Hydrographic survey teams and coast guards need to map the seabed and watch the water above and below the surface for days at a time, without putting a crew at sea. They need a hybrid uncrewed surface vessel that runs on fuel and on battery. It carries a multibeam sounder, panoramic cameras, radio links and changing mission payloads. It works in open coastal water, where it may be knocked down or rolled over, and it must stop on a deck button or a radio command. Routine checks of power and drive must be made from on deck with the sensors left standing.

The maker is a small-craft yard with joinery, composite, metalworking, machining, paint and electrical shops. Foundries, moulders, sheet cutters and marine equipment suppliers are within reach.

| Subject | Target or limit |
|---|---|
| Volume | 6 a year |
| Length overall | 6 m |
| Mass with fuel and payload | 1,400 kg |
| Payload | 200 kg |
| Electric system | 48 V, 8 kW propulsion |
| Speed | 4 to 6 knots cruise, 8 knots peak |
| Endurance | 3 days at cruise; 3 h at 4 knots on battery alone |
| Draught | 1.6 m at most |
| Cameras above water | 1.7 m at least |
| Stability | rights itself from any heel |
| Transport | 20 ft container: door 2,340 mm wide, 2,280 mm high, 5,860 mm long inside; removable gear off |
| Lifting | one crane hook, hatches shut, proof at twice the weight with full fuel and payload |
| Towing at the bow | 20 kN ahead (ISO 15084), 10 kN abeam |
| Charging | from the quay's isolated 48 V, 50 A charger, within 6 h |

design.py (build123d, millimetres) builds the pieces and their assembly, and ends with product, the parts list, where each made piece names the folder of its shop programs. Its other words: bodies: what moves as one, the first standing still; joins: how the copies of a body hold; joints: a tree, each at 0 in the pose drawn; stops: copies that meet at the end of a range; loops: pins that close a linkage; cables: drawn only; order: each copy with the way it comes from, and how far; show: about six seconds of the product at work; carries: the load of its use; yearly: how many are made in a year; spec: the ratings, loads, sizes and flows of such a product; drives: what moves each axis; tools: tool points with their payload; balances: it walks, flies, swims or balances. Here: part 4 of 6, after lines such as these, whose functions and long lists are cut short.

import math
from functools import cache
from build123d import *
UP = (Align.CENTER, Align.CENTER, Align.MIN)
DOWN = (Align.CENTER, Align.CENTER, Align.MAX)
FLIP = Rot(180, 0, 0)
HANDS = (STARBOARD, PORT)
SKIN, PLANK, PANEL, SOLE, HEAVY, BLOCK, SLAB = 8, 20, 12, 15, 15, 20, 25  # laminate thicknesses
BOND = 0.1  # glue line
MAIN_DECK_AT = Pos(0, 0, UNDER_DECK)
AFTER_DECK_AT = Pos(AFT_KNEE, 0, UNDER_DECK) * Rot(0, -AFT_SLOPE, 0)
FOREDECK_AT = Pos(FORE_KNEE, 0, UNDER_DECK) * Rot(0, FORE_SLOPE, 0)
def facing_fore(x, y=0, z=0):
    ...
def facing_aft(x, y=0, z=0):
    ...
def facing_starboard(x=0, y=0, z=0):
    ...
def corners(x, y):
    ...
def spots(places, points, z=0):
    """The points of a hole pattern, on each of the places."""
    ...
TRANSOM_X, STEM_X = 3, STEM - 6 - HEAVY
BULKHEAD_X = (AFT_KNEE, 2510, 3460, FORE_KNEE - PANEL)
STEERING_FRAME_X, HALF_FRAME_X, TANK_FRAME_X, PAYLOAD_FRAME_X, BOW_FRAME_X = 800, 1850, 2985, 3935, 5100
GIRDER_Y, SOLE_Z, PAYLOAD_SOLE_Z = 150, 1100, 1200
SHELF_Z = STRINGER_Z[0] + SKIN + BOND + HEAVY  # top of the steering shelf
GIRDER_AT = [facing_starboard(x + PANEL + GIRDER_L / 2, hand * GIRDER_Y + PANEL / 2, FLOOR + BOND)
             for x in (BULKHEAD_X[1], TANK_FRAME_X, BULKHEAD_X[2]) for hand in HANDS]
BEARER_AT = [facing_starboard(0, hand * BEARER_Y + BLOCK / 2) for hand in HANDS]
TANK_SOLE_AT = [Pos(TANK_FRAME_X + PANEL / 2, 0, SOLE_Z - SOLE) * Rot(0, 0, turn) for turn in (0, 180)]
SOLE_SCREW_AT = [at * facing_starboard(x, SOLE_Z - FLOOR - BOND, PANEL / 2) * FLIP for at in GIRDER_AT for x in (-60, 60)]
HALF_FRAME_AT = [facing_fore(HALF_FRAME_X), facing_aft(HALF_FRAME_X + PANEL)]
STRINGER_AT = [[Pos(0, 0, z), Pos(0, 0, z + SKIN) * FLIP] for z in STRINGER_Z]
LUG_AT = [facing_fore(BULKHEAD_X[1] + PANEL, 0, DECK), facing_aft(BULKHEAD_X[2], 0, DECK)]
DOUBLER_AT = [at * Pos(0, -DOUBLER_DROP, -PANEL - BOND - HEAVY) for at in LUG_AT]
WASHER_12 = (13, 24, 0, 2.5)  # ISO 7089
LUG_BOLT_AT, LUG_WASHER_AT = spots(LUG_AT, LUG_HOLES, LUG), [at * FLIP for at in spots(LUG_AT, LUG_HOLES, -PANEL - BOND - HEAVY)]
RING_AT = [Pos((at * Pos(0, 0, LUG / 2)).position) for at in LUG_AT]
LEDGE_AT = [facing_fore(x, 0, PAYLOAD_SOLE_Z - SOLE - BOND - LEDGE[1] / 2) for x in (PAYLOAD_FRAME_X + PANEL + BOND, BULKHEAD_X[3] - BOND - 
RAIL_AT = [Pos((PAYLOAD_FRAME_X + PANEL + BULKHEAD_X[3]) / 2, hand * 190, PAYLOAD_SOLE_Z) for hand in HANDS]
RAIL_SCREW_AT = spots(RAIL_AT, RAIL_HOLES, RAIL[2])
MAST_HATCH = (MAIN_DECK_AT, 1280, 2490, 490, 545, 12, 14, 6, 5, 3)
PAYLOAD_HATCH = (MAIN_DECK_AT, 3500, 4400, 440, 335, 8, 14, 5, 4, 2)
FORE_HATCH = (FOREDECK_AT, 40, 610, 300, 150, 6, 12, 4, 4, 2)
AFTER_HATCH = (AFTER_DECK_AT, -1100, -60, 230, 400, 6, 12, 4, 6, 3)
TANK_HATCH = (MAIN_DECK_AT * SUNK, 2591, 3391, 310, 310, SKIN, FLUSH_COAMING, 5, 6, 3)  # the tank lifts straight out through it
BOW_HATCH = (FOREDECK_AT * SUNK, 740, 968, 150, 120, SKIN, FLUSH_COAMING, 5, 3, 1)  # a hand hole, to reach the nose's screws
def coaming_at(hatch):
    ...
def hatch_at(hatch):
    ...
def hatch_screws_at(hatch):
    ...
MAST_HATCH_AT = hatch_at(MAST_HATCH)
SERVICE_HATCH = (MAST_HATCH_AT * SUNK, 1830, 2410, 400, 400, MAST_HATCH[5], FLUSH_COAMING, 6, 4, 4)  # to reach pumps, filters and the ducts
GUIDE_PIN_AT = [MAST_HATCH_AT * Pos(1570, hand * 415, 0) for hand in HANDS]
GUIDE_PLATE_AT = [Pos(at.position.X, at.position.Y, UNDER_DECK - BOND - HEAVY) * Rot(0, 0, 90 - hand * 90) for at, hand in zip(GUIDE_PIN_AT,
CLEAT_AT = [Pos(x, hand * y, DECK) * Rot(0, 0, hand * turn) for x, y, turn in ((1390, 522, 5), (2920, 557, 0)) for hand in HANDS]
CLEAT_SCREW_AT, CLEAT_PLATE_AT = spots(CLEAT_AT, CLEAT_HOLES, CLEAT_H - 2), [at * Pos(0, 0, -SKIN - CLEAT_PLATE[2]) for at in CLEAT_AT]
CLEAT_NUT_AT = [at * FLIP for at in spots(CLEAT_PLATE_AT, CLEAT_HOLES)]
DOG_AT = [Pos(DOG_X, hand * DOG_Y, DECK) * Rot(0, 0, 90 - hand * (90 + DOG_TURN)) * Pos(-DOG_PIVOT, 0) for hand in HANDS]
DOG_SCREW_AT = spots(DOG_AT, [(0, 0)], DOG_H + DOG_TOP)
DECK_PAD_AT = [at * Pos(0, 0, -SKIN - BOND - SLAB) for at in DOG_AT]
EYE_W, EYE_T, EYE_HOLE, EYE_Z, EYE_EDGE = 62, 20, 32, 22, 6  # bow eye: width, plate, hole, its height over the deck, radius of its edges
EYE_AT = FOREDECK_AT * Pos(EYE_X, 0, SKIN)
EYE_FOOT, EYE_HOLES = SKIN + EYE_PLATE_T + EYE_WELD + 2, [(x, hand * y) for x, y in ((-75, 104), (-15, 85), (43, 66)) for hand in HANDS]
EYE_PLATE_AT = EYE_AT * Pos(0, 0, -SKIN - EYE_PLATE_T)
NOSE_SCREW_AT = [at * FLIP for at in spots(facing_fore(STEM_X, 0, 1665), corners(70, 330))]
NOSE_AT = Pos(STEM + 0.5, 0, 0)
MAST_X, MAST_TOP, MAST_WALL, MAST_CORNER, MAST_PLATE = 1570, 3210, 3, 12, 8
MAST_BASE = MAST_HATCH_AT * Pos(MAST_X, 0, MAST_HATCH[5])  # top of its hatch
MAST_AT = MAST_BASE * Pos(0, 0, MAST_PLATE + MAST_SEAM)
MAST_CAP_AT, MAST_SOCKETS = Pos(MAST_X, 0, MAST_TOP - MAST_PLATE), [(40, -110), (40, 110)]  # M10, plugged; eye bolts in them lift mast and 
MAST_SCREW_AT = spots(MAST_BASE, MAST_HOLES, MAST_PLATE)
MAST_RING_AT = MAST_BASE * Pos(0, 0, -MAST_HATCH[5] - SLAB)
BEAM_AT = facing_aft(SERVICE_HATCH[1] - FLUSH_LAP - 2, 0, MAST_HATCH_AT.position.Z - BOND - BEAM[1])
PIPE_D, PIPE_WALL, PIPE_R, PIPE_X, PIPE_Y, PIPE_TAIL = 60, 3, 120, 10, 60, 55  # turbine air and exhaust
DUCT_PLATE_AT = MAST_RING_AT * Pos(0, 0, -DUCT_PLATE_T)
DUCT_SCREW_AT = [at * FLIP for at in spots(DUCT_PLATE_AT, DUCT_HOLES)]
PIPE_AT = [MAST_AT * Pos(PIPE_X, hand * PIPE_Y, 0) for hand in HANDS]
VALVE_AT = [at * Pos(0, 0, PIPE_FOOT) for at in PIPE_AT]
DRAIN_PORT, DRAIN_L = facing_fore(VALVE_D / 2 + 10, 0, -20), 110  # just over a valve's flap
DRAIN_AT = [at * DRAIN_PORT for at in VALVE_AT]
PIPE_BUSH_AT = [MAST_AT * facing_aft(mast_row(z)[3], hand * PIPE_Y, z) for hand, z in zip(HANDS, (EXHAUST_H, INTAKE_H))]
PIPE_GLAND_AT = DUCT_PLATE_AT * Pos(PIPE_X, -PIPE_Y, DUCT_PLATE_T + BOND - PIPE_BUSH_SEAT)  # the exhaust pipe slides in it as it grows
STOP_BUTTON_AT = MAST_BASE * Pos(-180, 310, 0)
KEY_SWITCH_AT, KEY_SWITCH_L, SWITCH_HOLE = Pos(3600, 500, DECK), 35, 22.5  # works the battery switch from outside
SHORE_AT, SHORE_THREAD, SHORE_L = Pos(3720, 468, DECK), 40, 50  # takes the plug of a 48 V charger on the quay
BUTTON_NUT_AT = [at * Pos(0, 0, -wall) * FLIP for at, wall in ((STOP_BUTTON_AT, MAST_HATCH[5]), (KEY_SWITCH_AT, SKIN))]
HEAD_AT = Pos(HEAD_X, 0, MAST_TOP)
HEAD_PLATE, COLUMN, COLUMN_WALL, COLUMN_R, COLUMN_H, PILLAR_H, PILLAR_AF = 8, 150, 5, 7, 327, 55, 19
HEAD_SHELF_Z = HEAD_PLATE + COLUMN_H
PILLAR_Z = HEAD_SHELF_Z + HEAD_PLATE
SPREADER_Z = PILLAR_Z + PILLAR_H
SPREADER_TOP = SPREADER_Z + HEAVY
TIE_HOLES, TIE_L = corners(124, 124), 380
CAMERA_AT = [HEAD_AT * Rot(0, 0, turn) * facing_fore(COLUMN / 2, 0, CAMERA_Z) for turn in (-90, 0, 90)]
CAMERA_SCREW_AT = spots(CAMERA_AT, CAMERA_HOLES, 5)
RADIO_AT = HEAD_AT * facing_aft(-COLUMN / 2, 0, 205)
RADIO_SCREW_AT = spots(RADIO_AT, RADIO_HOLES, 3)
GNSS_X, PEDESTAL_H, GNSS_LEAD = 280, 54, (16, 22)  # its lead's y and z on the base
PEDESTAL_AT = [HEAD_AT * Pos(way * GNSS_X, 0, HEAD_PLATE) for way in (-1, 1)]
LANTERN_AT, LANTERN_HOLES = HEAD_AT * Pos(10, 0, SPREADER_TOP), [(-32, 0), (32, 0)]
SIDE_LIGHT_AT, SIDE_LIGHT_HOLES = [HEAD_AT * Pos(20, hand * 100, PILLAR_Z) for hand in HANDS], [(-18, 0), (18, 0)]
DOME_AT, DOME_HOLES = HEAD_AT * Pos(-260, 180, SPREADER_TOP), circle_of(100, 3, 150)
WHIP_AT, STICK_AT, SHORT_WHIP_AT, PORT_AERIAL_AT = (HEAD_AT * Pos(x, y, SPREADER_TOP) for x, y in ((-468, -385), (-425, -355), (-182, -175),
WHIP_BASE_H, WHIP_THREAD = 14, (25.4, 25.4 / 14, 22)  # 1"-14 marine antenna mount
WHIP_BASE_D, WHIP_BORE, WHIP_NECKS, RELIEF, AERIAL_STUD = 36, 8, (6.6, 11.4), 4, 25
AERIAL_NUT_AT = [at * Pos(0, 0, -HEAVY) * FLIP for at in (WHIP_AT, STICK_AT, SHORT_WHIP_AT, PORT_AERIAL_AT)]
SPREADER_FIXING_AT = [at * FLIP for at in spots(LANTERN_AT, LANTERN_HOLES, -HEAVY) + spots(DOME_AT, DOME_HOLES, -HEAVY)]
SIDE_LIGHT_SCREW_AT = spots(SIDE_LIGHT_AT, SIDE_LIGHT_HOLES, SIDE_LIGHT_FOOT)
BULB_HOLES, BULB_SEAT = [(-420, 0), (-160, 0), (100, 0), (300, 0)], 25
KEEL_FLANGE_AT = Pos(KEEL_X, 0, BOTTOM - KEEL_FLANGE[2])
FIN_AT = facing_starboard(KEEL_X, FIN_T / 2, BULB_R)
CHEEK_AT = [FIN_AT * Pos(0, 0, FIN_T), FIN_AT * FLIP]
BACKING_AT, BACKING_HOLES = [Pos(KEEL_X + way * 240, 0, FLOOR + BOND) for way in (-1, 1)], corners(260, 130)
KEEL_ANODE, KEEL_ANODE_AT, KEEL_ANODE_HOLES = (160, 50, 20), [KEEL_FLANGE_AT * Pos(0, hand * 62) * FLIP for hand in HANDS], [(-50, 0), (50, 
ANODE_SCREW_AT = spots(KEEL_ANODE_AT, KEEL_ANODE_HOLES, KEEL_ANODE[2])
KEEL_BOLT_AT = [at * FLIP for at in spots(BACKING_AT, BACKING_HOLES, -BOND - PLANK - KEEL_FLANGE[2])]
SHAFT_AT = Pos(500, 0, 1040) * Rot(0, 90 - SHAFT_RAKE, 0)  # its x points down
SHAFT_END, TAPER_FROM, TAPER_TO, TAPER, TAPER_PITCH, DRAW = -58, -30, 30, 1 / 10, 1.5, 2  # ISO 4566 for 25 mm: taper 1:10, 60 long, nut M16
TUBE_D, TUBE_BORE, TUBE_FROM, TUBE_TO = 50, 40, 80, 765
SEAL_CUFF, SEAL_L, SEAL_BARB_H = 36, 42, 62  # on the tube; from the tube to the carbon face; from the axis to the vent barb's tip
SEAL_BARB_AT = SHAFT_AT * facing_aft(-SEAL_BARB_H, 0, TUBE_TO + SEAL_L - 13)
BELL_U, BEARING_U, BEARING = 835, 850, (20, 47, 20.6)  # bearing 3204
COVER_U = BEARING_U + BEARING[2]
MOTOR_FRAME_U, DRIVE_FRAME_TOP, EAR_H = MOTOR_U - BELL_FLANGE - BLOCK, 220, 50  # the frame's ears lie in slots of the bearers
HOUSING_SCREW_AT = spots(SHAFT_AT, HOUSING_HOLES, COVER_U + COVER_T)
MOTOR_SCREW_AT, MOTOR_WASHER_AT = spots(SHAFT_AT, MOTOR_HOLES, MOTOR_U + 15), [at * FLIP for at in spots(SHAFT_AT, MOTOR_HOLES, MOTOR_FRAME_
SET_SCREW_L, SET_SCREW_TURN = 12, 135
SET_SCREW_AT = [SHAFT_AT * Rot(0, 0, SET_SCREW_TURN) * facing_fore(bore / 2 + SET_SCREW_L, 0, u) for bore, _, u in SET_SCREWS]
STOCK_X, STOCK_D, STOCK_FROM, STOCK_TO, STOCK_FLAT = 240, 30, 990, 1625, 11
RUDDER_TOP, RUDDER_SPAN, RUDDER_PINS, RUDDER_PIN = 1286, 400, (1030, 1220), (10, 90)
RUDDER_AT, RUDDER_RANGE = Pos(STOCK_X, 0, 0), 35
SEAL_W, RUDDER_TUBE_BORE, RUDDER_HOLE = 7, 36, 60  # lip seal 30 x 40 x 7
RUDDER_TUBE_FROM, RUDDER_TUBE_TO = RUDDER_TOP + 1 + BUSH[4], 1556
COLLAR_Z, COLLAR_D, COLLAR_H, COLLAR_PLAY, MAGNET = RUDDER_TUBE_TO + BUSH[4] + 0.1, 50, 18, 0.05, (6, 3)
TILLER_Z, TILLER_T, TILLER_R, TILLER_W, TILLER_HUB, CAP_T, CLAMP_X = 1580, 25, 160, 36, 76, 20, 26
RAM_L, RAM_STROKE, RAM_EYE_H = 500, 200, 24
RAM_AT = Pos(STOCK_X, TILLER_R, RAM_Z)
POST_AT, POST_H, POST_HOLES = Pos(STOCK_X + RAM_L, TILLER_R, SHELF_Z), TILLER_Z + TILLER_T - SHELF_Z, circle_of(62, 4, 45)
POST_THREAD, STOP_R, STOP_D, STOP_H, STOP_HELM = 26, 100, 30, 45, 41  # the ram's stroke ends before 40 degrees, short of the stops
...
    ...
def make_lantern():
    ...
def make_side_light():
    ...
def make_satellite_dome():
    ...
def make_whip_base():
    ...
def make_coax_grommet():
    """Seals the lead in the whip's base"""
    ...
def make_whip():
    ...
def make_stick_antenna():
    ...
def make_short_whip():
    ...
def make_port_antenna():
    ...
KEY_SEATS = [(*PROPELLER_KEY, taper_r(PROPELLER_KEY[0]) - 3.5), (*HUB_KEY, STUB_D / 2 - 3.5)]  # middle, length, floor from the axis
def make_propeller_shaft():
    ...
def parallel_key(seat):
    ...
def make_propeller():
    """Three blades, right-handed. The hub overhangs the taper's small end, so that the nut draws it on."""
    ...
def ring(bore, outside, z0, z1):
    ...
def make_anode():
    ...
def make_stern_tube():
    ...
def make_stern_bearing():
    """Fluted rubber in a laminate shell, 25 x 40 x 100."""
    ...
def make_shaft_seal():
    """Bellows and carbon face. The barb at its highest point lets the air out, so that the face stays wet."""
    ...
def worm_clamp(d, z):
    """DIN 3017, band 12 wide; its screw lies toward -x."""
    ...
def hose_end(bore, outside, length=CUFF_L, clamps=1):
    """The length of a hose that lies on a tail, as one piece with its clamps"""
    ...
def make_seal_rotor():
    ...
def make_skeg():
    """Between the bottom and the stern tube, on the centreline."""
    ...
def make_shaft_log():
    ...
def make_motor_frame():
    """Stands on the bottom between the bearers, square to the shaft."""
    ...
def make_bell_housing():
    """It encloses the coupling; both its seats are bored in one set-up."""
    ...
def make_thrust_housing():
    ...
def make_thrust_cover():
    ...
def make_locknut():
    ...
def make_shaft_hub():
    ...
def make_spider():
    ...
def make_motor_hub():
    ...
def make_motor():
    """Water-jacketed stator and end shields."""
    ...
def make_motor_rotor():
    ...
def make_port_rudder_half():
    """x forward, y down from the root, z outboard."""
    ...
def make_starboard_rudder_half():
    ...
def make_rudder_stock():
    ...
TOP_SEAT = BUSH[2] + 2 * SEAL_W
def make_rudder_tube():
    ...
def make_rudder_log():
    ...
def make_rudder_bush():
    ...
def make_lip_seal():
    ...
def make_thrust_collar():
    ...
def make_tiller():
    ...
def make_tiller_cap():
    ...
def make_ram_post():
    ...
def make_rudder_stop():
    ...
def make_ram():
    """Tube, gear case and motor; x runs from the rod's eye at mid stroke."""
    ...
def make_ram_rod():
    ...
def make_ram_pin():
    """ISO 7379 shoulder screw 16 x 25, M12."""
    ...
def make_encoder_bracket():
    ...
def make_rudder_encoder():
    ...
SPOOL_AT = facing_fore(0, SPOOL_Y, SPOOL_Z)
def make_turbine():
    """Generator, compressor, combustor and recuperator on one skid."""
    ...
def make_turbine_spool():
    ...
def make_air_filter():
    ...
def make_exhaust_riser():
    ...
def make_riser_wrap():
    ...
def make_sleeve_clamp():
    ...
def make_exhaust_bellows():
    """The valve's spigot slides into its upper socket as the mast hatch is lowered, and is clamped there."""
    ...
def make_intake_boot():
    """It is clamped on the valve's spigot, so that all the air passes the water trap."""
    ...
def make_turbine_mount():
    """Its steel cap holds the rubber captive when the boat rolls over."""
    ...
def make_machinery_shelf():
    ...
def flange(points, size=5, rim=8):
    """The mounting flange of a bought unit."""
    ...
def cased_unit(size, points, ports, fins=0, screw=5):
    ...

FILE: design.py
def make_motor_controller():
    return cased_unit(CONTROLLER, CONTROLLER_HOLES, CONTROLLER_SOCKETS)


def make_rectifier():
    return cased_unit(RECTIFIER, RECTIFIER_HOLES, RECTIFIER_SOCKETS)


def make_junction_block():
    """Its fuses stand in a well on its back, under a sealed cover with two thumb screws. The O-ring round that well, which seals it to the bulkhead, is left out"""
    with BuildPart() as block:
        add(cased_unit(JUNCTION, JUNCTION_HOLES, JUNCTION_SOCKETS))
        extrude(rounded(*FUSE_WELL[:2], 10), -FUSE_WELL[2])
        for way in (-1, 1):
            stud(Pos(way * (FUSE_WELL[0] / 2 - 15), 0, -FUSE_WELL[2]) * FLIP, 16, 8)
    return block.part


def make_sight_ring():
    r = SIGHT_D / 2
    with BuildPart() as rim:
        spun([(r, -PANEL), (r + 8, -PANEL), (r + 8, 0), (SIGHT_RIM / 2, 0), (SIGHT_RIM / 2, FOOT), (r, FOOT)])
        holes(SIGHT_HOLES, CLEARANCE[5])
    return rim.part


def make_sight_lid():
    """It screws into its ring; its hollow back and the O-ring under its rim are left out"""
    r = SIGHT_D / 2
    with BuildPart() as lid:
        spun([(0, -PANEL), (r, -PANEL), (r, FOOT), (r + 8, FOOT), (r + 8, FOOT + 5), (0, FOOT + 5)])
        extrude(rounded(120, 12, 5, (0, 0, FOOT + 5)), 14)
    return lid.part


def make_sounder_processor():
    return cased_unit(PROCESSOR, PROCESSOR_HOLES, PROCESSOR_SOCKETS, 16)


def make_reserve_battery():
    return cased_unit(RESERVE, RESERVE_HOLES, RESERVE_SOCKETS)


def make_reserve_charger():
    return cased_unit(CHARGER, CHARGER_HOLES, CHARGER_SOCKETS, 10)


def make_battery_switch():
    with BuildPart() as switch:
        add(cased_unit(ISOLATOR, ISOLATOR_HOLES, ISOLATOR_SOCKETS))
        stud((0, 0, ISOLATOR[2]), 60, 6)
        extrude(rounded(14, 56, 5, (0, 0, ISOLATOR[2])), 24)
    return switch.part


def make_water_trap():
    """Lets the air out aft, so that it sweeps the machinery bay on its way to the turbine."""
    with BuildPart() as trap:
        flange(TRAP_HOLES)
        spun([(0, 0), (75, 0), (75, TRAP_H - 50), (79, TRAP_H - 50), (79, TRAP_H - 4), (75, TRAP_H), (0, TRAP_H)])
        for mouth in (TRAP_INLET, TRAP_OUTLET):
            stud(mouth * FLIP, PIPE_D, 50)
            stud(mouth * FLIP, PIPE_D - 6, 60, Mode.SUBTRACT)
        stud((0, 0, 10), 144, TRAP_H - 16, Mode.SUBTRACT)
    return trap.part


def make_coolant_pump():
    """Pump under its header tank."""
    with BuildPart() as pump:
        flange(RACK_UNIT_HOLES)
        extrude(rounded(120, 120, 12, (0, 40, 0)), 100)
        extrude(rounded(100, 80, 20, (0, -60, 0)), 80)
        stud(Pos(0, 100, 55) * Rot(-90, 0, 0), 45, 20)
        sockets(COOLANT_SOCKETS)
    return pump.part


def make_fuel_unit():
    """Filter bowl, pump and shut-off valve under one head."""
    with BuildPart() as unit:
        flange(FUEL_UNIT_HOLES)
        extrude(rounded(170, 40, 6, (0, 60, 0)), 95)
        for x, d in ((-50, 80), (55, 50)):
            stud(Pos(x, 50, 52) * Rot(90, 0, 0), d, 160)
        sockets(FUEL_SOCKETS)
    return unit.part


def make_extinguisher():
    """Its nozzle points at the combustor and the fuel unit, and carries a pressure switch."""
    with BuildPart() as bottle:
        stud(facing_fore(-160, 0, NOZZLE[2]), 96, 320)
        fillet(bottle.edges().filter_by(GeomType.CIRCLE), 25)
        stud(facing_aft(-160, 0, NOZZLE[2]), 26, 35)
        stud(Pos(*NOZZLE) * Rot(-90, 0, 0), 20, EXTINGUISHER_SOCKETS["switch"][0][1])
        flange(EXTINGUISHER_HOLES)
        with GridLocations(150, 1, 2, 1):
            Box(25, 70, 30, align=UP)
        sockets(EXTINGUISHER_SOCKETS)
    return bottle.part


def make_heat_detector():
    with BuildPart() as detector:
        add(cased_unit(DETECTOR, DETECTOR_HOLES, DETECTOR_SOCKETS))
        stud((0, 0, DETECTOR[2]), 16, 60)
    return detector.part


def make_radio_stop():
    return cased_unit(RECEIVER, RECEIVER_HOLES, RECEIVER_SOCKETS)


def make_keel_cooler():
    boss, off = COOLER_BOSS
    with BuildPart() as cooler:
        extrude(rounded(*COOLER[:2], 50, (0, 0, -off)), -COOLER[2])
        with Locations((0, 0, -off - COOLER[2])), GridLocations(1, 16, 1, 5):
            Box(COOLER[0] - 110, 6, 12, align=UP, mode=Mode.SUBTRACT)
        for point in COOLER_STEMS:
            stud((*point, -off), boss, off)
            stud(point, 20, 35)
            stud(point, 16, 60)
    return cooler.part


def make_sounder():
    with BuildPart() as sounder:
        extrude(rounded(190, 130, 50), -80)
        fillet(sounder.edges().group_by(Axis.Z)[0], 25)
        extrude(rounded(*SOUNDER, 20), -12)
        holes(SOUNDER_HOLES, CLEARANCE[8])
        stud(SOUNDER_STEM, 30, 50)
    return sounder.part


@cache
def make_bilge_pump():
    with BuildPart() as pump:
        extrude(rounded(108, 70, 20), FOOT)
        holes(PUMP_HOLES, CLEARANCE[5])
        spun([(0, 0), (34, 0), (34, 45), (28, 52), (28, PUMP_H - 6), (22, PUMP_H), (0, PUMP_H)])
        stud(Pos(0, 0, 30) * Rot(-90, 0, 0), 19, PUMP_OUTLET)
        stud((0, PUMP_OUTLET, 18), 22, 26)
        stud((0, PUMP_OUTLET, 44), BILGE_HOSE[0], PUMP_TAIL - 44)
        sockets(PUMP_SOCKETS)
    return pump.part


def make_diaphragm_pump():
    """Motor over the pump's head; the strainer's bowl on its front unscrews by hand."""
    with BuildPart() as pump:
        flange(RACK_UNIT_HOLES)
        extrude(rounded(120, 65, 10, (0, -67.5, 0)), 95)
        stud(Pos(-22, -40, 44) * Rot(-90, 0, 0), 80, 130)
        stud((0, -67.5, 95), 60, 45)
        for tail in (SUCTION_TAIL, DELIVERY_TAIL):
            stud(tail * FLIP, BILGE_HOSE[0], 40)
        sockets(DIAPHRAGM_SOCKETS)
    return pump.part


def make_bilge_pickup():
    """An open bell mouth just over the bottom, with nothing in it to choke, and a level sensor without a float."""
    r, mouth = BILGE_HOSE[0] / 2, 6 - SOLE
    with BuildPart() as bell:
        spun([(0, mouth), (18, mouth), (r + 2, 0), (r + 2, 20), (r, 20), (r, PICKUP_TAIL), (0, PICKUP_TAIL)])
    with BuildPart() as pickup:
        extrude(rounded(PICKUP_REACH + 50, PICKUP_PAD[1] - 6, 10, (5 - PICKUP_REACH / 2, 0, 0)), FOOT)
        with Locations((-PICKUP_REACH, 0, 0)):
            add(bell.part)
        holes([(-PICKUP_REACH, 0)], BILGE_HOSE[0] - 3)
        holes(PICKUP_HOLES, CLEARANCE[5])
        x, y, height = PICKUP_SOCKETS["level"][0]
        stud((x, y, 0), 24, height)
        sockets(PICKUP_SOCKETS)
    return pickup.part


@cache
def skin_fitting(hose, d=OUTLET_D):
    r, tail = d / 2, hose[0] / 2
    with BuildPart() as fitting:
        spun([(tail - 2, -OUTLET_TAIL), (tail, -OUTLET_TAIL), (tail, -25), (r, -25), (r, 0), (r + 9, 0), (r + 7, 4), (tail - 2, 4)])
    return fitting.part


@cache
def make_breather():
    """Its membrane lies under a cap with six ports; the relief valve is the membrane's sprung seat"""
    r = BREATHER_D / 2
    with BuildPart() as breather:
        spun([(r - 4, -20), (r, -20), (r, 0), (r + 6, 0), (r + 6, 7), (r + 3, 10), (0, 10), (0, 7), (r - 4, 7)])
        stud(FLIP, 2 * r - 2, 1)
        with PolarLocations(0, 6):
            stud(facing_fore(r - 6, 0, 4), 4, 20, Mode.SUBTRACT)
    return breather.part


def make_gas_cap():
    with BuildPart() as cap:
        add(hose_end(*GAS_HOSE))
        stud(Pos(), GAS_HOSE[1], 5)
    return cap.part


# ================================================================ fuel tank
def make_tank_shell():
    with BuildPart() as shell:
        strip(*TANK_STRIP)
    return shell.part


@cache
def make_tank_end():
    with BuildPart() as end:
        with BuildSketch() as sketch:
            with Locations((0, (TANK[2] + TANK_T) / 2)):
                Rectangle(TANK[1] - 2 * TANK_T - 0.2, TANK[2] - TANK_T - 0.2)
            fillet(sketch.vertices().group_by(Axis.Y)[0], TANK_R)
        extrude(amount=TANK_T)
    return end.part


def make_tank_baffle():
    with BuildPart() as baffle:
        add(make_tank_end())
        holes([(x, TANK[2] / 2 + y) for x, y in corners(TANK[1], TANK[2])], 100)
        holes([(hand * 110, TANK[2] / 2) for hand in HANDS], 90)
    return baffle.part


def make_tank_lid():
    with BuildPart() as lid:
        Box(*TANK[:2], TANK_T, align=UP)
        holes([NECK], NECK_D + 0.2)
        holes(BOSS_POINTS, BOSS_PILOT + 0.2)
    return lid.part


NECK_GROOVE, NECK_GROOVES = (0.8, 4), [NECK_H - FILL_CUFF * k / 4 for k in (1, 3)]  # depth and width; one under each clamp, which the hose is drawn into


def make_tank_neck():
    depth, width = NECK_GROOVE
    with BuildPart() as neck:
        add(ring(NECK_D - 6, NECK_D, 0, NECK_H))
        for z in NECK_GROOVES:
            add(ring(NECK_D - 2 * depth, NECK_D + 1, z - width / 2, z + width / 2), mode=Mode.SUBTRACT)
    return neck.part


BOSS = [(BOSS_PILOT / 2 - 0.5, -TANK_T), (BOSS_PILOT / 2, 0.5 - TANK_T), (BOSS_PILOT / 2, 0), (BOSS_D / 2, 0), (BOSS_D / 2, BOSS_H)]


@cache
def make_tank_boss():
    with BuildPart() as boss:
        spun([(10, -TANK_T), *BOSS, (10, BOSS_H)])
    return boss.part


def tank_fitting(dip_d, dip, top_d, top=22):
    """On an M20 x 1.5 thread."""
    with BuildPart() as fitting:
        hexagon(27, 8)
        stud((0, 0, -14), 20, 14)
        stud((0, 0, -dip), dip_d, dip)
        stud((0, 0, 0), top_d, top)
    return fitting.part


@cache
def make_tank_strap():
    with BuildPart() as strap:
        strip(*STRAP_STRIP)
        holes(STRAP_HOLES, CLEARANCE[6])
    return strap.part


@cache
def make_tank_pad():
    with BuildPart() as pad:
        Box(STRAP_W, TANK[1] - 20, PAD_T, align=UP)
    return pad.part


@cache
def make_tank_liner():
    with BuildPart() as liner:
        extrude(rounded(*LINER[:2], 5), LINER[2])
    return liner.part


def make_deck_filler():
    with BuildPart() as filler:
        spun([(0, 3), (40, 3), (41, 0), (25, 0), (25, -25), (NECK_D / 2, -30), (NECK_D / 2, -FILLER_TAIL), (16, -FILLER_TAIL), (16, -10), (0, -10)])
        countersinks(FILLER_HOLES, 4, 3)
        with Locations((0, 0, 3)):
            Box(26, 4, 3, align=DOWN, mode=Mode.SUBTRACT)
    return filler.part


# ================================================================ electrics
@cache
def make_battery():
    with BuildPart() as battery:
        flange(BATTERY_HOLES, 6, 10)
        extrude(rounded(*BATTERY[:2], 8), BATTERY[2])
        for x in POLE_X:
            stud((x, 0, BATTERY[2]), 26, POLE_H)
        holes_for([Pos(x, 0, BATTERY[2] + POLE_H) for x in POLE_X], 8, depth=16)
        sockets(BATTERY_SOCKETS)
        x, tail, height = GAS_TEE
        for d, mode in ((GAS_HOSE[0], Mode.ADD), (GAS_HOSE[0] - 4, Mode.SUBTRACT)):
            stud(GAS_TAILS[0] * FLIP, d, 2 * tail, mode)
            stud((x, 0, BATTERY[2]), d - 3, height, mode)
        reach, width, height = HANDLE
        for way in (-1, 1):
            with BuildSketch(Plane.YZ.offset(way * reach)):
                with Locations((0, BATTERY[2])):
                    RectangleRounded(width, 2 * height, 20)
                    RectangleRounded(width - 20, 2 * height - 20, 10, mode=Mode.SUBTRACT)
            extrude(amount=6, both=True)
    return battery.part


@cache
def make_busbar():
    with BuildPart() as bar:
        extrude(rounded(*BUSBAR[:2], 4), BUSBAR[2])
        holes(BUSBAR_HOLES, CLEARANCE[8])
    return bar.part


@cache
def make_busbar_cover():
    """A channel whose lips catch under the bar's edges."""
    half, wall, height = BUSBAR[0] / 2 + 0.1, 1.5, 24
    port = [(half, height), (half, -0.1), (half - 0.7, -0.1), (half, -2.5), (half + wall, -2.5), (half + wall, height + wall)]
    with BuildPart() as cover:
        extrude(outline(port + [(-x, z) for x, z in port[::-1]], plane=Plane.XZ), BUSBAR[1] / 2 + 20, both=True)
    return cover.part


@cache
def make_cable_lug():
    d, end, height = BARREL
    with BuildPart() as lug:
        extrude(rounded(24, 36, 5, (0, 6, 0)), PALM_T)
        stud(facing_starboard(0, end, height), d, 30)
        holes([(0, 0)], 8.5)
    return lug.part


def enclosure(ways):
    length, width, height = BOX
    with BuildPart() as box:
        flange(BOX_HOLES)
        extrude(rounded(length, width, 12), height)
        extrude(rounded(length - 2 * BOX_WALL, width - 2 * BOX_WALL, 8, (0, 0, BOX_WALL)), height, mode=Mode.SUBTRACT)
        for points, d, top in ((LID_HOLES, 19, height), (TRAY_HOLES, 12, TRAY_Z)):
            with Locations(*points):
                Cylinder(d / 2, top, align=UP)
            holes_for([Pos(x, y, top) for x, y in points], 4, depth=12)
        for way in ways.values():
            holes_for([entry(*way)], way[1], depth=BOX_WALL + 1)
    return box.part


@cache
def make_box_lid():
    with BuildPart() as lid:
        extrude(rounded(*BOX[:2], 12), LID_T)
        extrude(rounded(BOX[0] - 50, BOX[1] - 50, 8), LID_T - BOX_WALL, mode=Mode.SUBTRACT)
        for x, y in FAN_POINTS:
            extrude(rounded(*FAN[:2], 4, (x, y, 0)), LID_T)
            extrude(rounded(FAN_CUT, FAN_CUT, 2, (x, y, 0)), LID_T, mode=Mode.SUBTRACT)
            holes([(x + i, y + j) for i, j in FAN_HOLES], 4)
        holes(LID_HOLES, CLEARANCE[4])
    return lid.part


FAN_DEPTH = 25


@cache
def make_box_vent():
    """A louvre; its filter mat is left out"""
    with BuildPart() as vent:
        extrude(rounded(*FAN[:2], 6), FAN[2])
        with GridLocations(1, 10, 1, 8):
            Box(FAN_CUT - 12, 6, FAN[2], align=UP, mode=Mode.SUBTRACT)
        holes(FAN_HOLES, CLEARANCE[4])
    return vent.part


@cache
def make_box_fan():
    """The same louvre, with the fan's housing behind it; the impeller is inside the unit"""
    with BuildPart() as fan:
        extrude(rounded(FAN_CUT - 1, FAN_CUT - 1, 4), -FAN_DEPTH)
        stud(FLIP, FAN_CUT - 6, FAN_DEPTH, Mode.SUBTRACT)
        stud(FLIP, 34, FAN_DEPTH)
        add(make_box_vent())
    return fan.part


def tray(units):
    with BuildPart() as plate:
        extrude(rounded(*TRAY[:2], 10), TRAY[2])
        holes(TRAY_HOLES, CLEARANCE[4])
        holes([point for unit in units for point in unit_holes(unit)], 4)
    return plate.part


def make_power_tray():
    return tray(POWER_UNITS)


def make_control_tray():
    with BuildPart() as plate:
        add(tray(CONTROL_UNITS))
        holes_for(spots(BOARD_AT, BOARD_HOLES), 3, CONTROL_BOX_AT)
    return plate.part


@cache
def tray_unit(unit, fins=0):
    _, size, span = unit
    return cased_unit(size, [(0, -span / 2), (0, span / 2)], {}, fins, 4)


def make_safety_board():
    with BuildPart() as board:
        Box(*BOARD, align=UP)
        holes(BOARD_HOLES, 3.2)
    return board.part


@cache
def make_board_post():
    with BuildPart() as post:
        hexagon(5.5, BOARD_POST)
        stud((0, 0, -6), 3, 6)
        stud((0, 0, BOARD_POST - 8), 3, 8, Mode.SUBTRACT)
    return post.part


# ================================================================ standard parts
CAP_HEAD = {3: (5.5, 2.5), 4: (7, 3), 5: (8.5, 4), 6: (10, 5), 8: (13, 6), 10: (16, 8), 12: (18, 10), 16: (24, 14)}  # head, key
PITCH = {3: 0.5, 4: 0.7, 5: 0.8, 6: 1, 8: 1.25, 10: 1.5, 12: 1.75, 16: 2}


@cache
def cap_screw(d, length):
    """ISO 4762."""
    head, key = CAP_HEAD[d]
    with BuildPart() as screw:
        spun([(0, -length), (d / 2, -length), (d / 2, 0), (head / 2, 0), (head / 2, d), (0, d)])
        hexagon(key, d * 0.55, d * 0.45, Mode.SUBTRACT)
    return screw.part


@cache
def sunk_screw(d, length):
    """ISO 10642."""
    with BuildPart() as screw:
        spun([(0, -length), (d / 2, -length), (d / 2, -0.62 * d), (1.12 * d, 0), (0, 0)])
        hexagon(0.62 * d, -0.44 * d, 0, Mode.SUBTRACT)
    return screw.part


@cache
def nut(d, across, height):
    with BuildPart() as part:
        hexagon(across, height)
        holes([(0, 0)], d)
    return part.part


@cache
def lock_nut(d, across, height, collar):
    """ISO 10511."""
    with BuildPart() as part:
        add(nut(d, across, height))
        add(ring(d, 0.94 * across, height, height + collar))
    return part.part


@cache
def pin(d, z0, z1):
    with BuildPart() as part:
        stud((0, 0, z0), d, z1 - z0)
    return part.part


@cache
def gland(size):
    bore, across, height = GLANDS[size]
    with BuildPart() as part:
        hexagon(across, 5)
        spun([(0, -8), (size / 2, -8), (size / 2, 8), (across / 2, 8), (across / 2, height - 6), (bore / 2 + 2, height), (0, height)])
        holes([(0, 0)], bore)
    return part.part


# ================================================================ assembly
SMALL_HATCH_SCREW_AT = hatch_screws_at(FORE_HATCH) + hatch_screws_at(AFTER_HATCH)
FLUSH_SCREW_AT = hatch_screws_at(TANK_HATCH) + hatch_screws_at(BOW_HATCH)
TIE_NUT_AT = [at * FLIP for at in spots(HEAD_AT, TIE_HOLES, -MAST_PLATE)]
LUG_NUT_AT, MOTOR_NUT_AT = (spots(washers, [(0, 0)], WASHER_12[3]) for washers in (LUG_WASHER_AT, MOTOR_WASHER_AT))
EYE_SCREW_AT, EYE_NUT_AT = spots(EYE_AT, EYE_HOLES), [at * FLIP for at in spots(EYE_PLATE_AT, EYE_HOLES)]
GNSS_SCREW_AT = [at * Pos(0, 0, -HEAD_PLATE) * FLIP for at in PEDESTAL_AT]
BUSH_AT = [RUDDER_AT * Pos(0, 0, RUDDER_TUBE_FROM) * FLIP, RUDDER_AT * Pos(0, 0, RUDDER_TUBE_TO)]
TILLER_CAP_AT = facing_starboard(STOCK_X, -STOCK_FLAT, TILLER_Z + TILLER_T / 2)
TILLER_SCREW_AT = spots(TILLER_CAP_AT, [(-CLAMP_X, 0), (CLAMP_X, 0)], CAP_T)
RAM_PIN_AT = [Pos(STOCK_X + x, TILLER_R, TILLER_Z + TILLER_T) for x in (0, RAM_L)]
OUTLET_NUT_AT, BREATHER_NUT_AT = ([at * Pos(0, 0, -SKIN - 0.05) * FLIP for at in places] for places in (OUTLET_AT, [GAS_OUTLET_AT, *BREATHER_AT]))
OUTLET_TAIL_AT = [at * FLIP * Pos(0, 0, OUTLET_TAIL) for at in OUTLET_AT]
PUMP_SCREW_AT = spots(PUMP_AT, PUMP_HOLES, FOOT) + spots(PICKUP_AT, PICKUP_HOLES, FOOT)
SUCTION_END_AT = [PICKUP_AT * Pos(-PICKUP_REACH, 0, PICKUP_TAIL), DIAPHRAGM_AT * SUCTION_TAIL * Rot(0, 0, 270)]
DELIVERY_END_AT = [at * Pos(0, PUMP_OUTLET, PUMP_TAIL) * Rot(0, 0, 180) for at in PUMP_AT] + [DIAPHRAGM_AT * DELIVERY_TAIL * Rot(0, 0, 90)]
BILGE_END_AT = DELIVERY_END_AT + OUTLET_TAIL_AT[:5] + SUCTION_END_AT + [DRAIN_AT[0] * Pos(0, 0, DRAIN_L)]
GAS_CAP_AT, *GAS_END_AT = [at * tail for at in BATTERY_AT for tail in GAS_TAILS] + [GAS_OUTLET_AT * FLIP * Pos(0, 0, OUTLET_TAIL)]
VENT_END_AT = [BOSS_AT[2] * Pos(0, 0, BOSS_H + VENT_TAIL), OUTLET_TAIL_AT[5]]
SEAL_END_AT = [SEAL_BARB_AT, OUTLET_TAIL_AT[6]]
FILL_END_AT = [TANK_LID_AT * Pos(*NECK, NECK_H), FILLER_AT * FLIP * Pos(0, 0, FILLER_TAIL)]
BOXES_AT = [POWER_BOX_AT, CONTROL_BOX_AT]
TRAY_SCREW_AT = spots(BOXES_AT, TRAY_HOLES, TRAY_TOP)
SMALL_GLAND_AT = BULKHEAD_GLAND_AT[16] + BOX_GLAND_AT[16]
LARGE_GLAND_AT = BULKHEAD_GLAND_AT[25] + BOX_GLAND_AT[25] + [HEAD_AT]

if __name__ == "__main__":
    assembly = Compound(children=[
        Pos() * make_bottom(),  # Bottom-1
        Pos() * make_starboard_bilge(),  # Starboard bilge-1
        Pos() * make_port_bilge(),  # Port bilge-1
        Pos() * make_starboard_side(),  # Starboard side-1

        Pos() * make_port_side(),  # Port side-1
        MAIN_DECK_AT * make_main_deck(),  # Main deck-1
        AFTER_DECK_AT * make_after_deck(),  # After deck-1
        FOREDECK_AT * make_foredeck(),  # Foredeck-1
        Pos() * make_hull_taping(),  # Hull taping-1
        Pos() * make_deck_taping(),  # Deck taping-1
        Pos() * make_starboard_knuckle_taping(),  # Starboard knuckle taping-1
        Pos() * make_port_knuckle_taping(),  # Port knuckle taping-1
        Pos() * make_starboard_chine_taping(),  # Starboard chine taping-1
        Pos() * make_port_chine_taping(),  # Port chine taping-1
        facing_fore(TRANSOM_X) * make_transom(),  # Transom-1
        facing_fore(STEM_X) * make_stem(),  # Stem-1
        facing_fore(BULKHEAD_X[0]) * make_steering_bulkhead(),  # Steering bulkhead-1
        facing_fore(BULKHEAD_X[1]) * make_machinery_bulkhead(),  # Machinery bulkhead-1
        facing_fore(BULKHEAD_X[2]) * make_battery_bulkhead(),  # Battery bulkhead-1
        facing_fore(BULKHEAD_X[3]) * make_collision_bulkhead(),  # Collision bulkhead-1
        facing_fore(STEERING_FRAME_X) * make_steering_frame(),  # Steering frame-1
        *[at * make_half_frame() for at in HALF_FRAME_AT],  # Half frame
        facing_fore(TANK_FRAME_X) * make_tank_frame(),  # Tank frame-1
        facing_fore(PAYLOAD_FRAME_X) * make_payload_frame(),  # Payload frame-1
        facing_fore(BOW_FRAME_X) * make_bow_frame(),  # Bow frame-1
        *[at * make_knuckle_stringer() for at in STRINGER_AT[0]],  # Knuckle stringer
        *[at * make_side_stringer() for at in STRINGER_AT[1]],  # Side stringer
        *[at * make_bearer() for at in BEARER_AT],  # Bearer
        *[at * make_girder() for at in GIRDER_AT],  # Girder
        facing_starboard(0, BLOCK / 2) * make_keelson(),  # Keelson-1
        *[at * make_sole_ledge() for at in LEDGE_AT],  # Sole ledge
        *[at * make_tank_sole() for at in TANK_SOLE_AT],  # Tank sole
        *[at * sunk_screw(6, 35) for at in SOLE_SCREW_AT],  # Sole screw
        Pos(0, 0, SOLE_Z - SOLE) * make_battery_sole(),  # Battery sole-1
        Pos(0, 0, PAYLOAD_SOLE_Z - SOLE) * make_payload_sole(),  # Payload sole-1
        Pos(0, 0, SHELF_Z - HEAVY) * make_steering_shelf(),  # Steering shelf-1
        *[at * make_pump_pad() for at in PUMP_PAD_AT],  # Pump pad
        PICKUP_AT * Pos(0, 0, -SOLE) * make_pickup_pad(),  # Pickup pad-1
        SOUNDER_PAD_AT * make_sounder_pad(),  # Sounder pad-1
        *[at * make_cable_rack() for at in RACK_AT],  # Cable rack
        *[at * make_tank_chock() for at in CHOCK_AT],  # Tank chock
        *[at * make_lug_doubler() for at in DOUBLER_AT],  # Lug doubler
        *[at * make_lifting_lug() for at in LUG_AT],  # Lifting lug
        *[at * make_ring_base() for at in RING_AT],  # Ring base
        *[at * make_lifting_ring() for at in RING_AT],  # Lifting ring
        *[at * cap_screw(12, 90) for at in LUG_BOLT_AT],  # Lug bolt
        *[at * ring(*WASHER_12) for at in LUG_WASHER_AT],  # Lug washer
        *[at * lock_nut(12, 18, 10.8, 3.6) for at in LUG_NUT_AT],  # Lug nut
        *[at * make_payload_rail() for at in RAIL_AT],  # Payload rail
        *[at * sunk_screw(6, 25) for at in RAIL_SCREW_AT],  # Rail screw
        coaming_at(MAST_HATCH) * make_mast_coaming(),  # Mast coaming-1
        coaming_at(PAYLOAD_HATCH) * make_payload_coaming(),  # Payload coaming-1
        coaming_at(FORE_HATCH) * make_fore_coaming(),  # Fore coaming-1
        coaming_at(AFTER_HATCH) * make_after_coaming(),  # After coaming-1
        coaming_at(TANK_HATCH) * make_tank_coaming(),  # Tank coaming-1
        coaming_at(SERVICE_HATCH) * make_service_coaming(),  # Service coaming-1
        coaming_at(BOW_HATCH) * make_bow_coaming(),  # Bow coaming-1
        TANK_HATCH[0] * make_tank_ledge(),  # Tank ledge-1
        SERVICE_HATCH[0] * make_service_ledge(),  # Service ledge-1
        BOW_HATCH[0] * make_bow_ledge(),  # Bow ledge-1
        coaming_at(MAST_HATCH) * make_mast_gasket(),  # Mast gasket-1
        coaming_at(PAYLOAD_HATCH) * make_payload_gasket(),  # Payload gasket-1
        coaming_at(FORE_HATCH) * make_fore_gasket(),  # Fore gasket-1
        coaming_at(AFTER_HATCH) * make_after_gasket(),  # After gasket-1
        coaming_at(TANK_HATCH) * make_tank_gasket(),  # Tank gasket-1
        coaming_at(SERVICE_HATCH) * make_service_gasket(),  # Service gasket-1
        coaming_at(BOW_HATCH) * make_bow_gasket(),  # Bow gasket-1
        MAST_HATCH_AT * make_mast_hatch(),  # Mast hatch-1
        hatch_at(PAYLOAD_HATCH) * make_payload_hatch(),  # Payload hatch-1
        hatch_at(FORE_HATCH) * make_fore_hatch(),  # Fore hatch-1
        hatch_at(AFTER_HATCH) * make_after_hatch(),  # After hatch-1
        hatch_at(TANK_HATCH) * make_tank_hatch(),  # Tank hatch-1
        hatch_at(SERVICE_HATCH) * make_service_hatch(),  # Service hatch-1
        hatch_at(BOW_HATCH) * make_bow_hatch(),  # Bow hatch-1
        *[at * sunk_screw(5, 20) for at in FLUSH_SCREW_AT],  # Tank hatch screw
        *[at * sunk_screw(6, 25) for at in hatch_screws_at(SERVICE_HATCH)],  # Service hatch screw
        *[at * sunk_screw(6, 25) for at in hatch_screws_at(MAST_HATCH)],  # Mast hatch screw
        *[at * sunk_screw(5, 20) for at in hatch_screws_at(PAYLOAD_HATCH)],  # Payload hatch screw
        *[at * sunk_screw(4, 16) for at in SMALL_HATCH_SCREW_AT],  # Small hatch screw
        BEAM_AT * make_hatch_beam(),  # Hatch beam-1
        *[at * make_guide_pin() for at in GUIDE_PIN_AT],  # Guide pin
        *[at * sunk_screw(8, 30) for at in spots(GUIDE_PIN_AT, [(0, 0)], MAST_HATCH[5])],  # Guide screw
        *[at * make_guide_plate() for at in GUIDE_PLATE_AT],  # Guide plate
        *[at * make_hatch_dog() for at in DOG_AT],  # Hatch dog
        *[at * sunk_screw(6, 50) for at in DOG_SCREW_AT],  # Dog screw
        *[at * make_cleat() for at in CLEAT_AT],  # Cleat
        *[at * sunk_screw(8, 60) for at in CLEAT_SCREW_AT],  # Cleat screw
        *[at * make_cleat_plate() for at in CLEAT_PLATE_AT],  # Cleat plate
        *[at * lock_nut(8, 13, 6.8, 2.4) for at in CLEAT_NUT_AT],  # Cleat nut
        *[at * make_deck_pad() for at in DECK_PAD_AT],  # Deck pad
        EYE_AT * facing_starboard(0, EYE_T / 2) * make_bow_eye(),  # Bow eye-1
        EYE_PLATE_AT * make_eye_plate(),  # Eye plate-1
        *[at * sunk_screw(8, 30) for at in EYE_SCREW_AT],  # Eye screw
        *[at * lock_nut(8, 13, 6.8, 2.4) for at in EYE_NUT_AT],  # Eye nut
        NOSE_AT * make_nose_cap(),  # Nose cap-1
        facing_fore(STEM_X + HEAVY) * make_nose_plate(),  # Nose plate-1
        *[at * cap_screw(10, 35) for at in NOSE_SCREW_AT],  # Nose screw
        FIN_AT * make_keel_fin(),  # Keel fin-1
        FIN_AT * make_ballast_plate(),  # Ballast plate-1
        KEEL_FLANGE_AT * make_keel_flange(),  # Keel flange-1
        *[at * make_keel_backing() for at in BACKING_AT],  # Keel backing
        *[at * cap_screw(16, 60) for at in KEEL_BOLT_AT],  # Keel bolt
        *[at * make_keel_anode() for at in KEEL_ANODE_AT],  # Keel anode
        *[at * cap_screw(8, 30) for at in ANODE_SCREW_AT],  # Anode screw
        *[at * make_ballast_cheek() for at in CHEEK_AT],  # Ballast cheek
        *[at * cap_screw(16, 100) for at in spots(CHEEK_AT[0], BULB_HOLES, BULB_SEAT)],  # Ballast bolt
        *[at * lock_nut(16, 24, 14.8, 4.8) for at in spots(CHEEK_AT[1], BULB_HOLES, BULB_SEAT)],  # Ballast nut
        MAST_AT * make_mast_front(),  # Mast front-1
        MAST_AT * make_mast_back(),  # Mast back-1
        MAST_BASE * make_mast_flange(),  # Mast flange-1
        MAST_RING_AT * make_mast_ring(),  # Mast ring-1
        MAST_CAP_AT * make_mast_cap(),  # Mast cap-1
        *[at * pin(10, -10, 0) for at in spots(MAST_CAP_AT, MAST_SOCKETS, MAST_PLATE)],  # Socket plug
        *[at * sunk_screw(10, 40) for at in MAST_SCREW_AT],  # Mast screw
        PIPE_AT[0] * make_exhaust_pipe(),  # Exhaust pipe-1
        PIPE_AT[1] * make_intake_pipe(),  # Intake pipe-1
        PIPE_AT[0] * make_exhaust_wrap(),  # Exhaust wrap-1
        DUCT_PLATE_AT * make_duct_plate(),  # Duct plate-1
        *[at * cap_screw(6, 16) for at in DUCT_SCREW_AT],  # Duct screw
        *[at * make_harness_socket() for at in (HARNESS_SOCKET_AT, PAYLOAD_SOCKET_AT)],  # Harness socket
        *[at * make_pipe_bush() for at in PIPE_BUSH_AT],  # Pipe bush
        PIPE_GLAND_AT * make_pipe_gland(),  # Pipe gland-1
        *[at * make_flap_valve() for at in VALVE_AT],  # Flap valve
        DRAIN_AT[0] * drain_fitting(DRAIN_L),  # Drain tail-1
        DRAIN_AT[1] * drain_fitting(0),  # Drain plug-1
        VALVE_AT[0] * make_valve_wrap(),  # Valve wrap-1
        STOP_BUTTON_AT * make_stop_button(),  # Stop button-1
        KEY_SWITCH_AT * make_key_switch(),  # Key switch-1
        *[at * nut(22, 27, 6) for at in BUTTON_NUT_AT],  # Button nut
        SHORE_AT * make_shore_inlet(),  # Shore inlet-1
        SHORE_AT * Pos(0, 0, -SKIN) * FLIP * nut(SHORE_THREAD, 46, 6),  # Inlet nut-1
        HEAD_AT * make_head_base(),  # Head base-1
        HEAD_AT * Pos(0, 0, HEAD_PLATE) * make_head_column(),  # Head column-1
        HEAD_AT * Pos(0, 0, HEAD_SHELF_Z) * make_head_shelf(),  # Head shelf-1
        *[at * pin(8, -TIE_L, 0) for at in spots(HEAD_AT, TIE_HOLES, TIE_L - 20)],  # Tie rod
        *[at * lock_nut(8, 13, 6.8, 2.4) for at in TIE_NUT_AT],  # Tie rod nut
        *[at * make_head_pillar() for at in spots(HEAD_AT, TIE_HOLES, PILLAR_Z)],  # Head pillar
        HEAD_AT * Pos(0, 0, SPREADER_Z) * make_spreader(),  # Spreader-1
        *[at * sunk_screw(8, 30) for at in spots(HEAD_AT, TIE_HOLES, SPREADER_TOP)],  # Spreader screw
        *[at * make_camera() for at in CAMERA_AT],  # Camera
        *[at * make_camera_lens() for at in spots(CAMERA_AT, [(0, 0)], 18)],  # Camera lens
        *[at * cap_screw(4, 10) for at in CAMERA_SCREW_AT],  # Camera screw
        RADIO_AT * make_radio_unit(),  # Radio unit-1
        *[at * cap_screw(4, 8) for at in RADIO_SCREW_AT],  # Radio screw
        *[at * make_gnss_pedestal() for at in PEDESTAL_AT],  # GNSS pedestal
        *[at * make_gnss_antenna() for at in spots(PEDESTAL_AT, [(0, 0)], PEDESTAL_H)],  # GNSS antenna
        *[at * cap_screw(10, 80) for at in GNSS_SCREW_AT],  # GNSS screw
        LANTERN_AT * make_lantern(),  # Lantern-1
        *[at * make_side_light() for at in SIDE_LIGHT_AT],  # Side light
        *[at * cap_screw(4, 16) for at in SIDE_LIGHT_SCREW_AT],  # Side light screw
        DOME_AT * make_satellite_dome(),  # Satellite dome-1
        *[at * cap_screw(6, 25) for at in SPREADER_FIXING_AT],  # Spreader fixing
        WHIP_AT * make_whip_base(),  # Whip base-1
        WHIP_AT * Pos(0, 0, -AERIAL_STUD) * make_coax_grommet(),  # Coax grommet-1
        WHIP_AT * Pos(0, 0, WHIP_BASE_H) * make_whip(),  # Whip-1
        STICK_AT * make_stick_antenna(),  # Stick antenna-1
        SHORT_WHIP_AT * make_short_whip(),  # Short whip-1
        PORT_AERIAL_AT * make_port_antenna(),  # Port antenna-1
        *[at * nut(16, 24, 8) for at in AERIAL_NUT_AT],  # Aerial nut
        SHAFT_AT * make_stern_tube(),  # Stern tube-1
        facing_starboard(0, BLOCK / 2) * make_skeg(),  # Skeg-1
        Pos() * make_shaft_log(),  # Shaft log-1
        SHAFT_AT * make_stern_bearing(),  # Stern bearing-1
        SHAFT_AT * make_shaft_seal(),  # Shaft seal-1
        SHAFT_AT * make_seal_rotor(),  # Seal rotor-1
        *[SHAFT_AT * Pos(0, 0, TUBE_TO - SEAL_CUFF * k / 4) * worm_clamp(60, 0) for k in (1, 3)],  # Hose clamp
        SHAFT_AT * make_bell_housing(),  # Bell housing-1
        SHAFT_AT * Pos(0, 0, MOTOR_FRAME_U) * make_motor_frame(),  # Motor frame-1
        SHAFT_AT * make_thrust_housing(),  # Thrust housing-1
        SHAFT_AT * Pos(0, 0, COVER_U) * make_thrust_cover(),  # Thrust cover-1
        *[at * cap_screw(8, 40) for at in HOUSING_SCREW_AT],  # Housing screw
        SHAFT_AT * ring(34, BEARING[1], BEARING_U, COVER_U),  # Bearing outer ring-1
        SHAFT_AT * ring(BEARING[0], 33.9, BEARING_U, COVER_U),  # Bearing inner ring-1
        SHAFT_AT * Pos(0, 0, COVER_U) * make_locknut(),  # Locknut-1
        SHAFT_AT * make_propeller_shaft(),  # Propeller shaft-1
        SHAFT_AT * parallel_key(KEY_SEATS[0]),  # Propeller key-1
        SHAFT_AT * parallel_key(KEY_SEATS[1]),  # Hub key-1
        SHAFT_AT * make_propeller(),  # Propeller-1
        SHAFT_AT * Pos(0, 0, TAPER_FROM - DRAW - 3) * ring(17, 30, 0, 3),  # Propeller washer-1
        SHAFT_AT * Pos(0, 0, TAPER_FROM - DRAW - 3) * FLIP * lock_nut(16, 24, 14.8, 4.8),  # Propeller nut-1
        SHAFT_AT * make_anode(),  # Anode-1
        SHAFT_AT * make_shaft_hub(),  # Shaft hub-1
        SHAFT_AT * make_spider(),  # Spider-1
        SHAFT_AT * make_motor_hub(),  # Motor hub-1
        *[at * pin(6, -SET_SCREW_L, 0) for at in SET_SCREW_AT],  # Set screw
        SHAFT_AT * make_motor(),  # Motor-1
        SHAFT_AT * make_motor_rotor(),  # Motor rotor-1
        *[at * cap_screw(12, 70) for at in MOTOR_SCREW_AT],  # Motor screw
        *[at * ring(*WASHER_12) for at in MOTOR_WASHER_AT],  # Motor washer
        *[at * lock_nut(12, 18, 10.8, 3.6) for at in MOTOR_NUT_AT],  # Motor nut
        RUDDER_AT * make_rudder_tube(),  # Rudder tube-1
        Pos() * make_rudder_log(),  # Rudder log-1
        *[at * make_rudder_bush() for at in BUSH_AT],  # Rudder bush
        *[RUDDER_AT * Pos(0, 0, RUDDER_TUBE_TO - TOP_SEAT + k * SEAL_W) * make_lip_seal() for k in (0, 1)],  # Lip seal
        RUDDER_AT * make_rudder_stock(),  # Rudder stock-1
        *[facing_fore(STOCK_X - 2 * RUDDER_PIN[1] / 3, 0, z) * pin(RUDDER_PIN[0], 0, RUDDER_PIN[1]) for z in RUDDER_PINS],  # Rudder pin
        facing_starboard(STOCK_X, BOND / 2, RUDDER_TOP) * FLIP * make_port_rudder_half(),  # Port rudder half-1
        facing_starboard(STOCK_X, -BOND / 2, RUDDER_TOP) * make_starboard_rudder_half(),  # Starboard rudder half-1
        RUDDER_AT * Pos(0, 0, STOCK_TO - MAGNET[1]) * pin(MAGNET[0], 0, MAGNET[1]),  # Encoder magnet-1
        RUDDER_AT * Pos(0, 0, COLLAR_Z) * make_thrust_collar(),  # Thrust collar-1
        facing_fore(STOCK_X + STOCK_D / 2 + 10, 0, COLLAR_Z + COLLAR_H / 2) * pin(8, -10, 0),  # Collar screw-1
        RUDDER_AT * Pos(0, 0, TILLER_Z) * make_tiller(),  # Tiller-1
        TILLER_CAP_AT * make_tiller_cap(),  # Tiller cap-1
        *[at * cap_screw(8, 35) for at in TILLER_SCREW_AT],  # Tiller screw
        RAM_AT * make_ram(),  # Ram-1
        RAM_AT * make_ram_rod(),  # Ram rod-1
        *[at * make_ram_pin() for at in RAM_PIN_AT],  # Ram pin
        POST_AT * make_ram_post(),  # Ram post-1
        *[at * cap_screw(6, 25) for at in spots(POST_AT, POST_HOLES, 10)],  # Post screw
        *[at * make_rudder_stop() for at in STOP_AT],  # Rudder stop
        *[at * cap_screw(8, 60) for at in spots(STOP_AT, [(0, 0)], STOP_H)],  # Stop screw
        BRACKET_AT * make_encoder_bracket(),  # Encoder bracket-1
        *[at * cap_screw(6, 16) for at in spots(BRACKET_AT, BRACKET_HOLES, BRACKET_T)],  # Bracket screw
        ENCODER_AT * make_rudder_encoder(),  # Rudder encoder-1
        *[at * cap_screw(4, 10) for at in spots(ENCODER_AT, ENCODER_HOLES, FOOT)],  # Encoder screw
        TURBINE_AT * make_turbine(),  # Turbine-1
        TURBINE_AT * SPOOL_AT * make_turbine_spool(),  # Turbine spool-1
        TURBINE_AT * SPOOL_AT * Pos(0, 0, TURBINE_INLET) * make_air_filter(),  # Air filter-1

        RISER_AT * facing_fore(0) * make_sleeve_clamp(),  # Sleeve clamp-1
        RISER_AT * make_exhaust_riser(),  # Exhaust riser-1
        RISER_AT * make_riser_wrap(),  # Riser wrap-1
        BELLOWS_AT * make_exhaust_bellows(),  # Exhaust bellows-1
        BOOT_AT * make_intake_boot(),  # Intake boot-1
        BOOT_AT * worm_clamp(PIPE_D + 8, -15),  # Boot clamp-1
        *[at * make_turbine_mount() for at in MOUNT_AT],  # Turbine mount
        *[at * lock_nut(8, 13, 6.8, 2.4) for at in spots(TURBINE_AT, TURBINE_HOLES, 6)],  # Mount nut
        MACHINE_SHELF_AT * make_machinery_shelf(),  # Machinery shelf-1
        *[at * cap_screw(8, 25) for at in MACHINE_SHELF_SCREW_AT],  # Shelf screw
        CONTROLLER_AT * make_motor_controller(),  # Motor controller-1
        TRAP_AT * make_water_trap(),  # Water trap-1
        *[at * cap_screw(5, 12) for at in SHELF_UNIT_SCREW_AT],  # Shelf unit screw
        JUNCTION_AT * make_junction_block(),  # Junction block-1
        SIGHT_AT * make_sight_ring(),  # Sight ring-1
        SIGHT_AT * make_sight_lid(),  # Sight lid-1
        COOLANT_AT * make_coolant_pump(),  # Coolant pump-1
        RECTIFIER_AT * make_rectifier(),  # Rectifier-1
        FUEL_UNIT_AT * make_fuel_unit(),  # Fuel unit-1
        EXTINGUISHER_AT * make_extinguisher(),  # Extinguisher-1
        DETECTOR_AT * make_heat_detector(),  # Heat detector-1
        RECEIVER_AT * make_radio_stop(),  # Radio stop-1
        PROCESSOR_AT * make_sounder_processor(),  # Sounder processor-1
        RESERVE_AT * make_reserve_battery(),  # Reserve battery-1
        CHARGER_AT * make_reserve_charger(),  # Reserve charger-1
        ISOLATOR_AT * make_battery_switch(),  # Battery switch-1
        *[at * cap_screw(5, 16) for at in WALL_SCREW_AT],  # Wall screw
        COOLER_AT * make_keel_cooler(),  # Keel cooler-1
        *[at * nut(20, 30, 10) for at in spots(COOLER_AT, COOLER_STEMS, PLANK)],  # Cooler nut
        SOUNDER_AT * make_sounder(),  # Sounder-1
        *[at * cap_screw(8, 50) for at in SOUNDER_SCREW_AT],  # Sounder screw
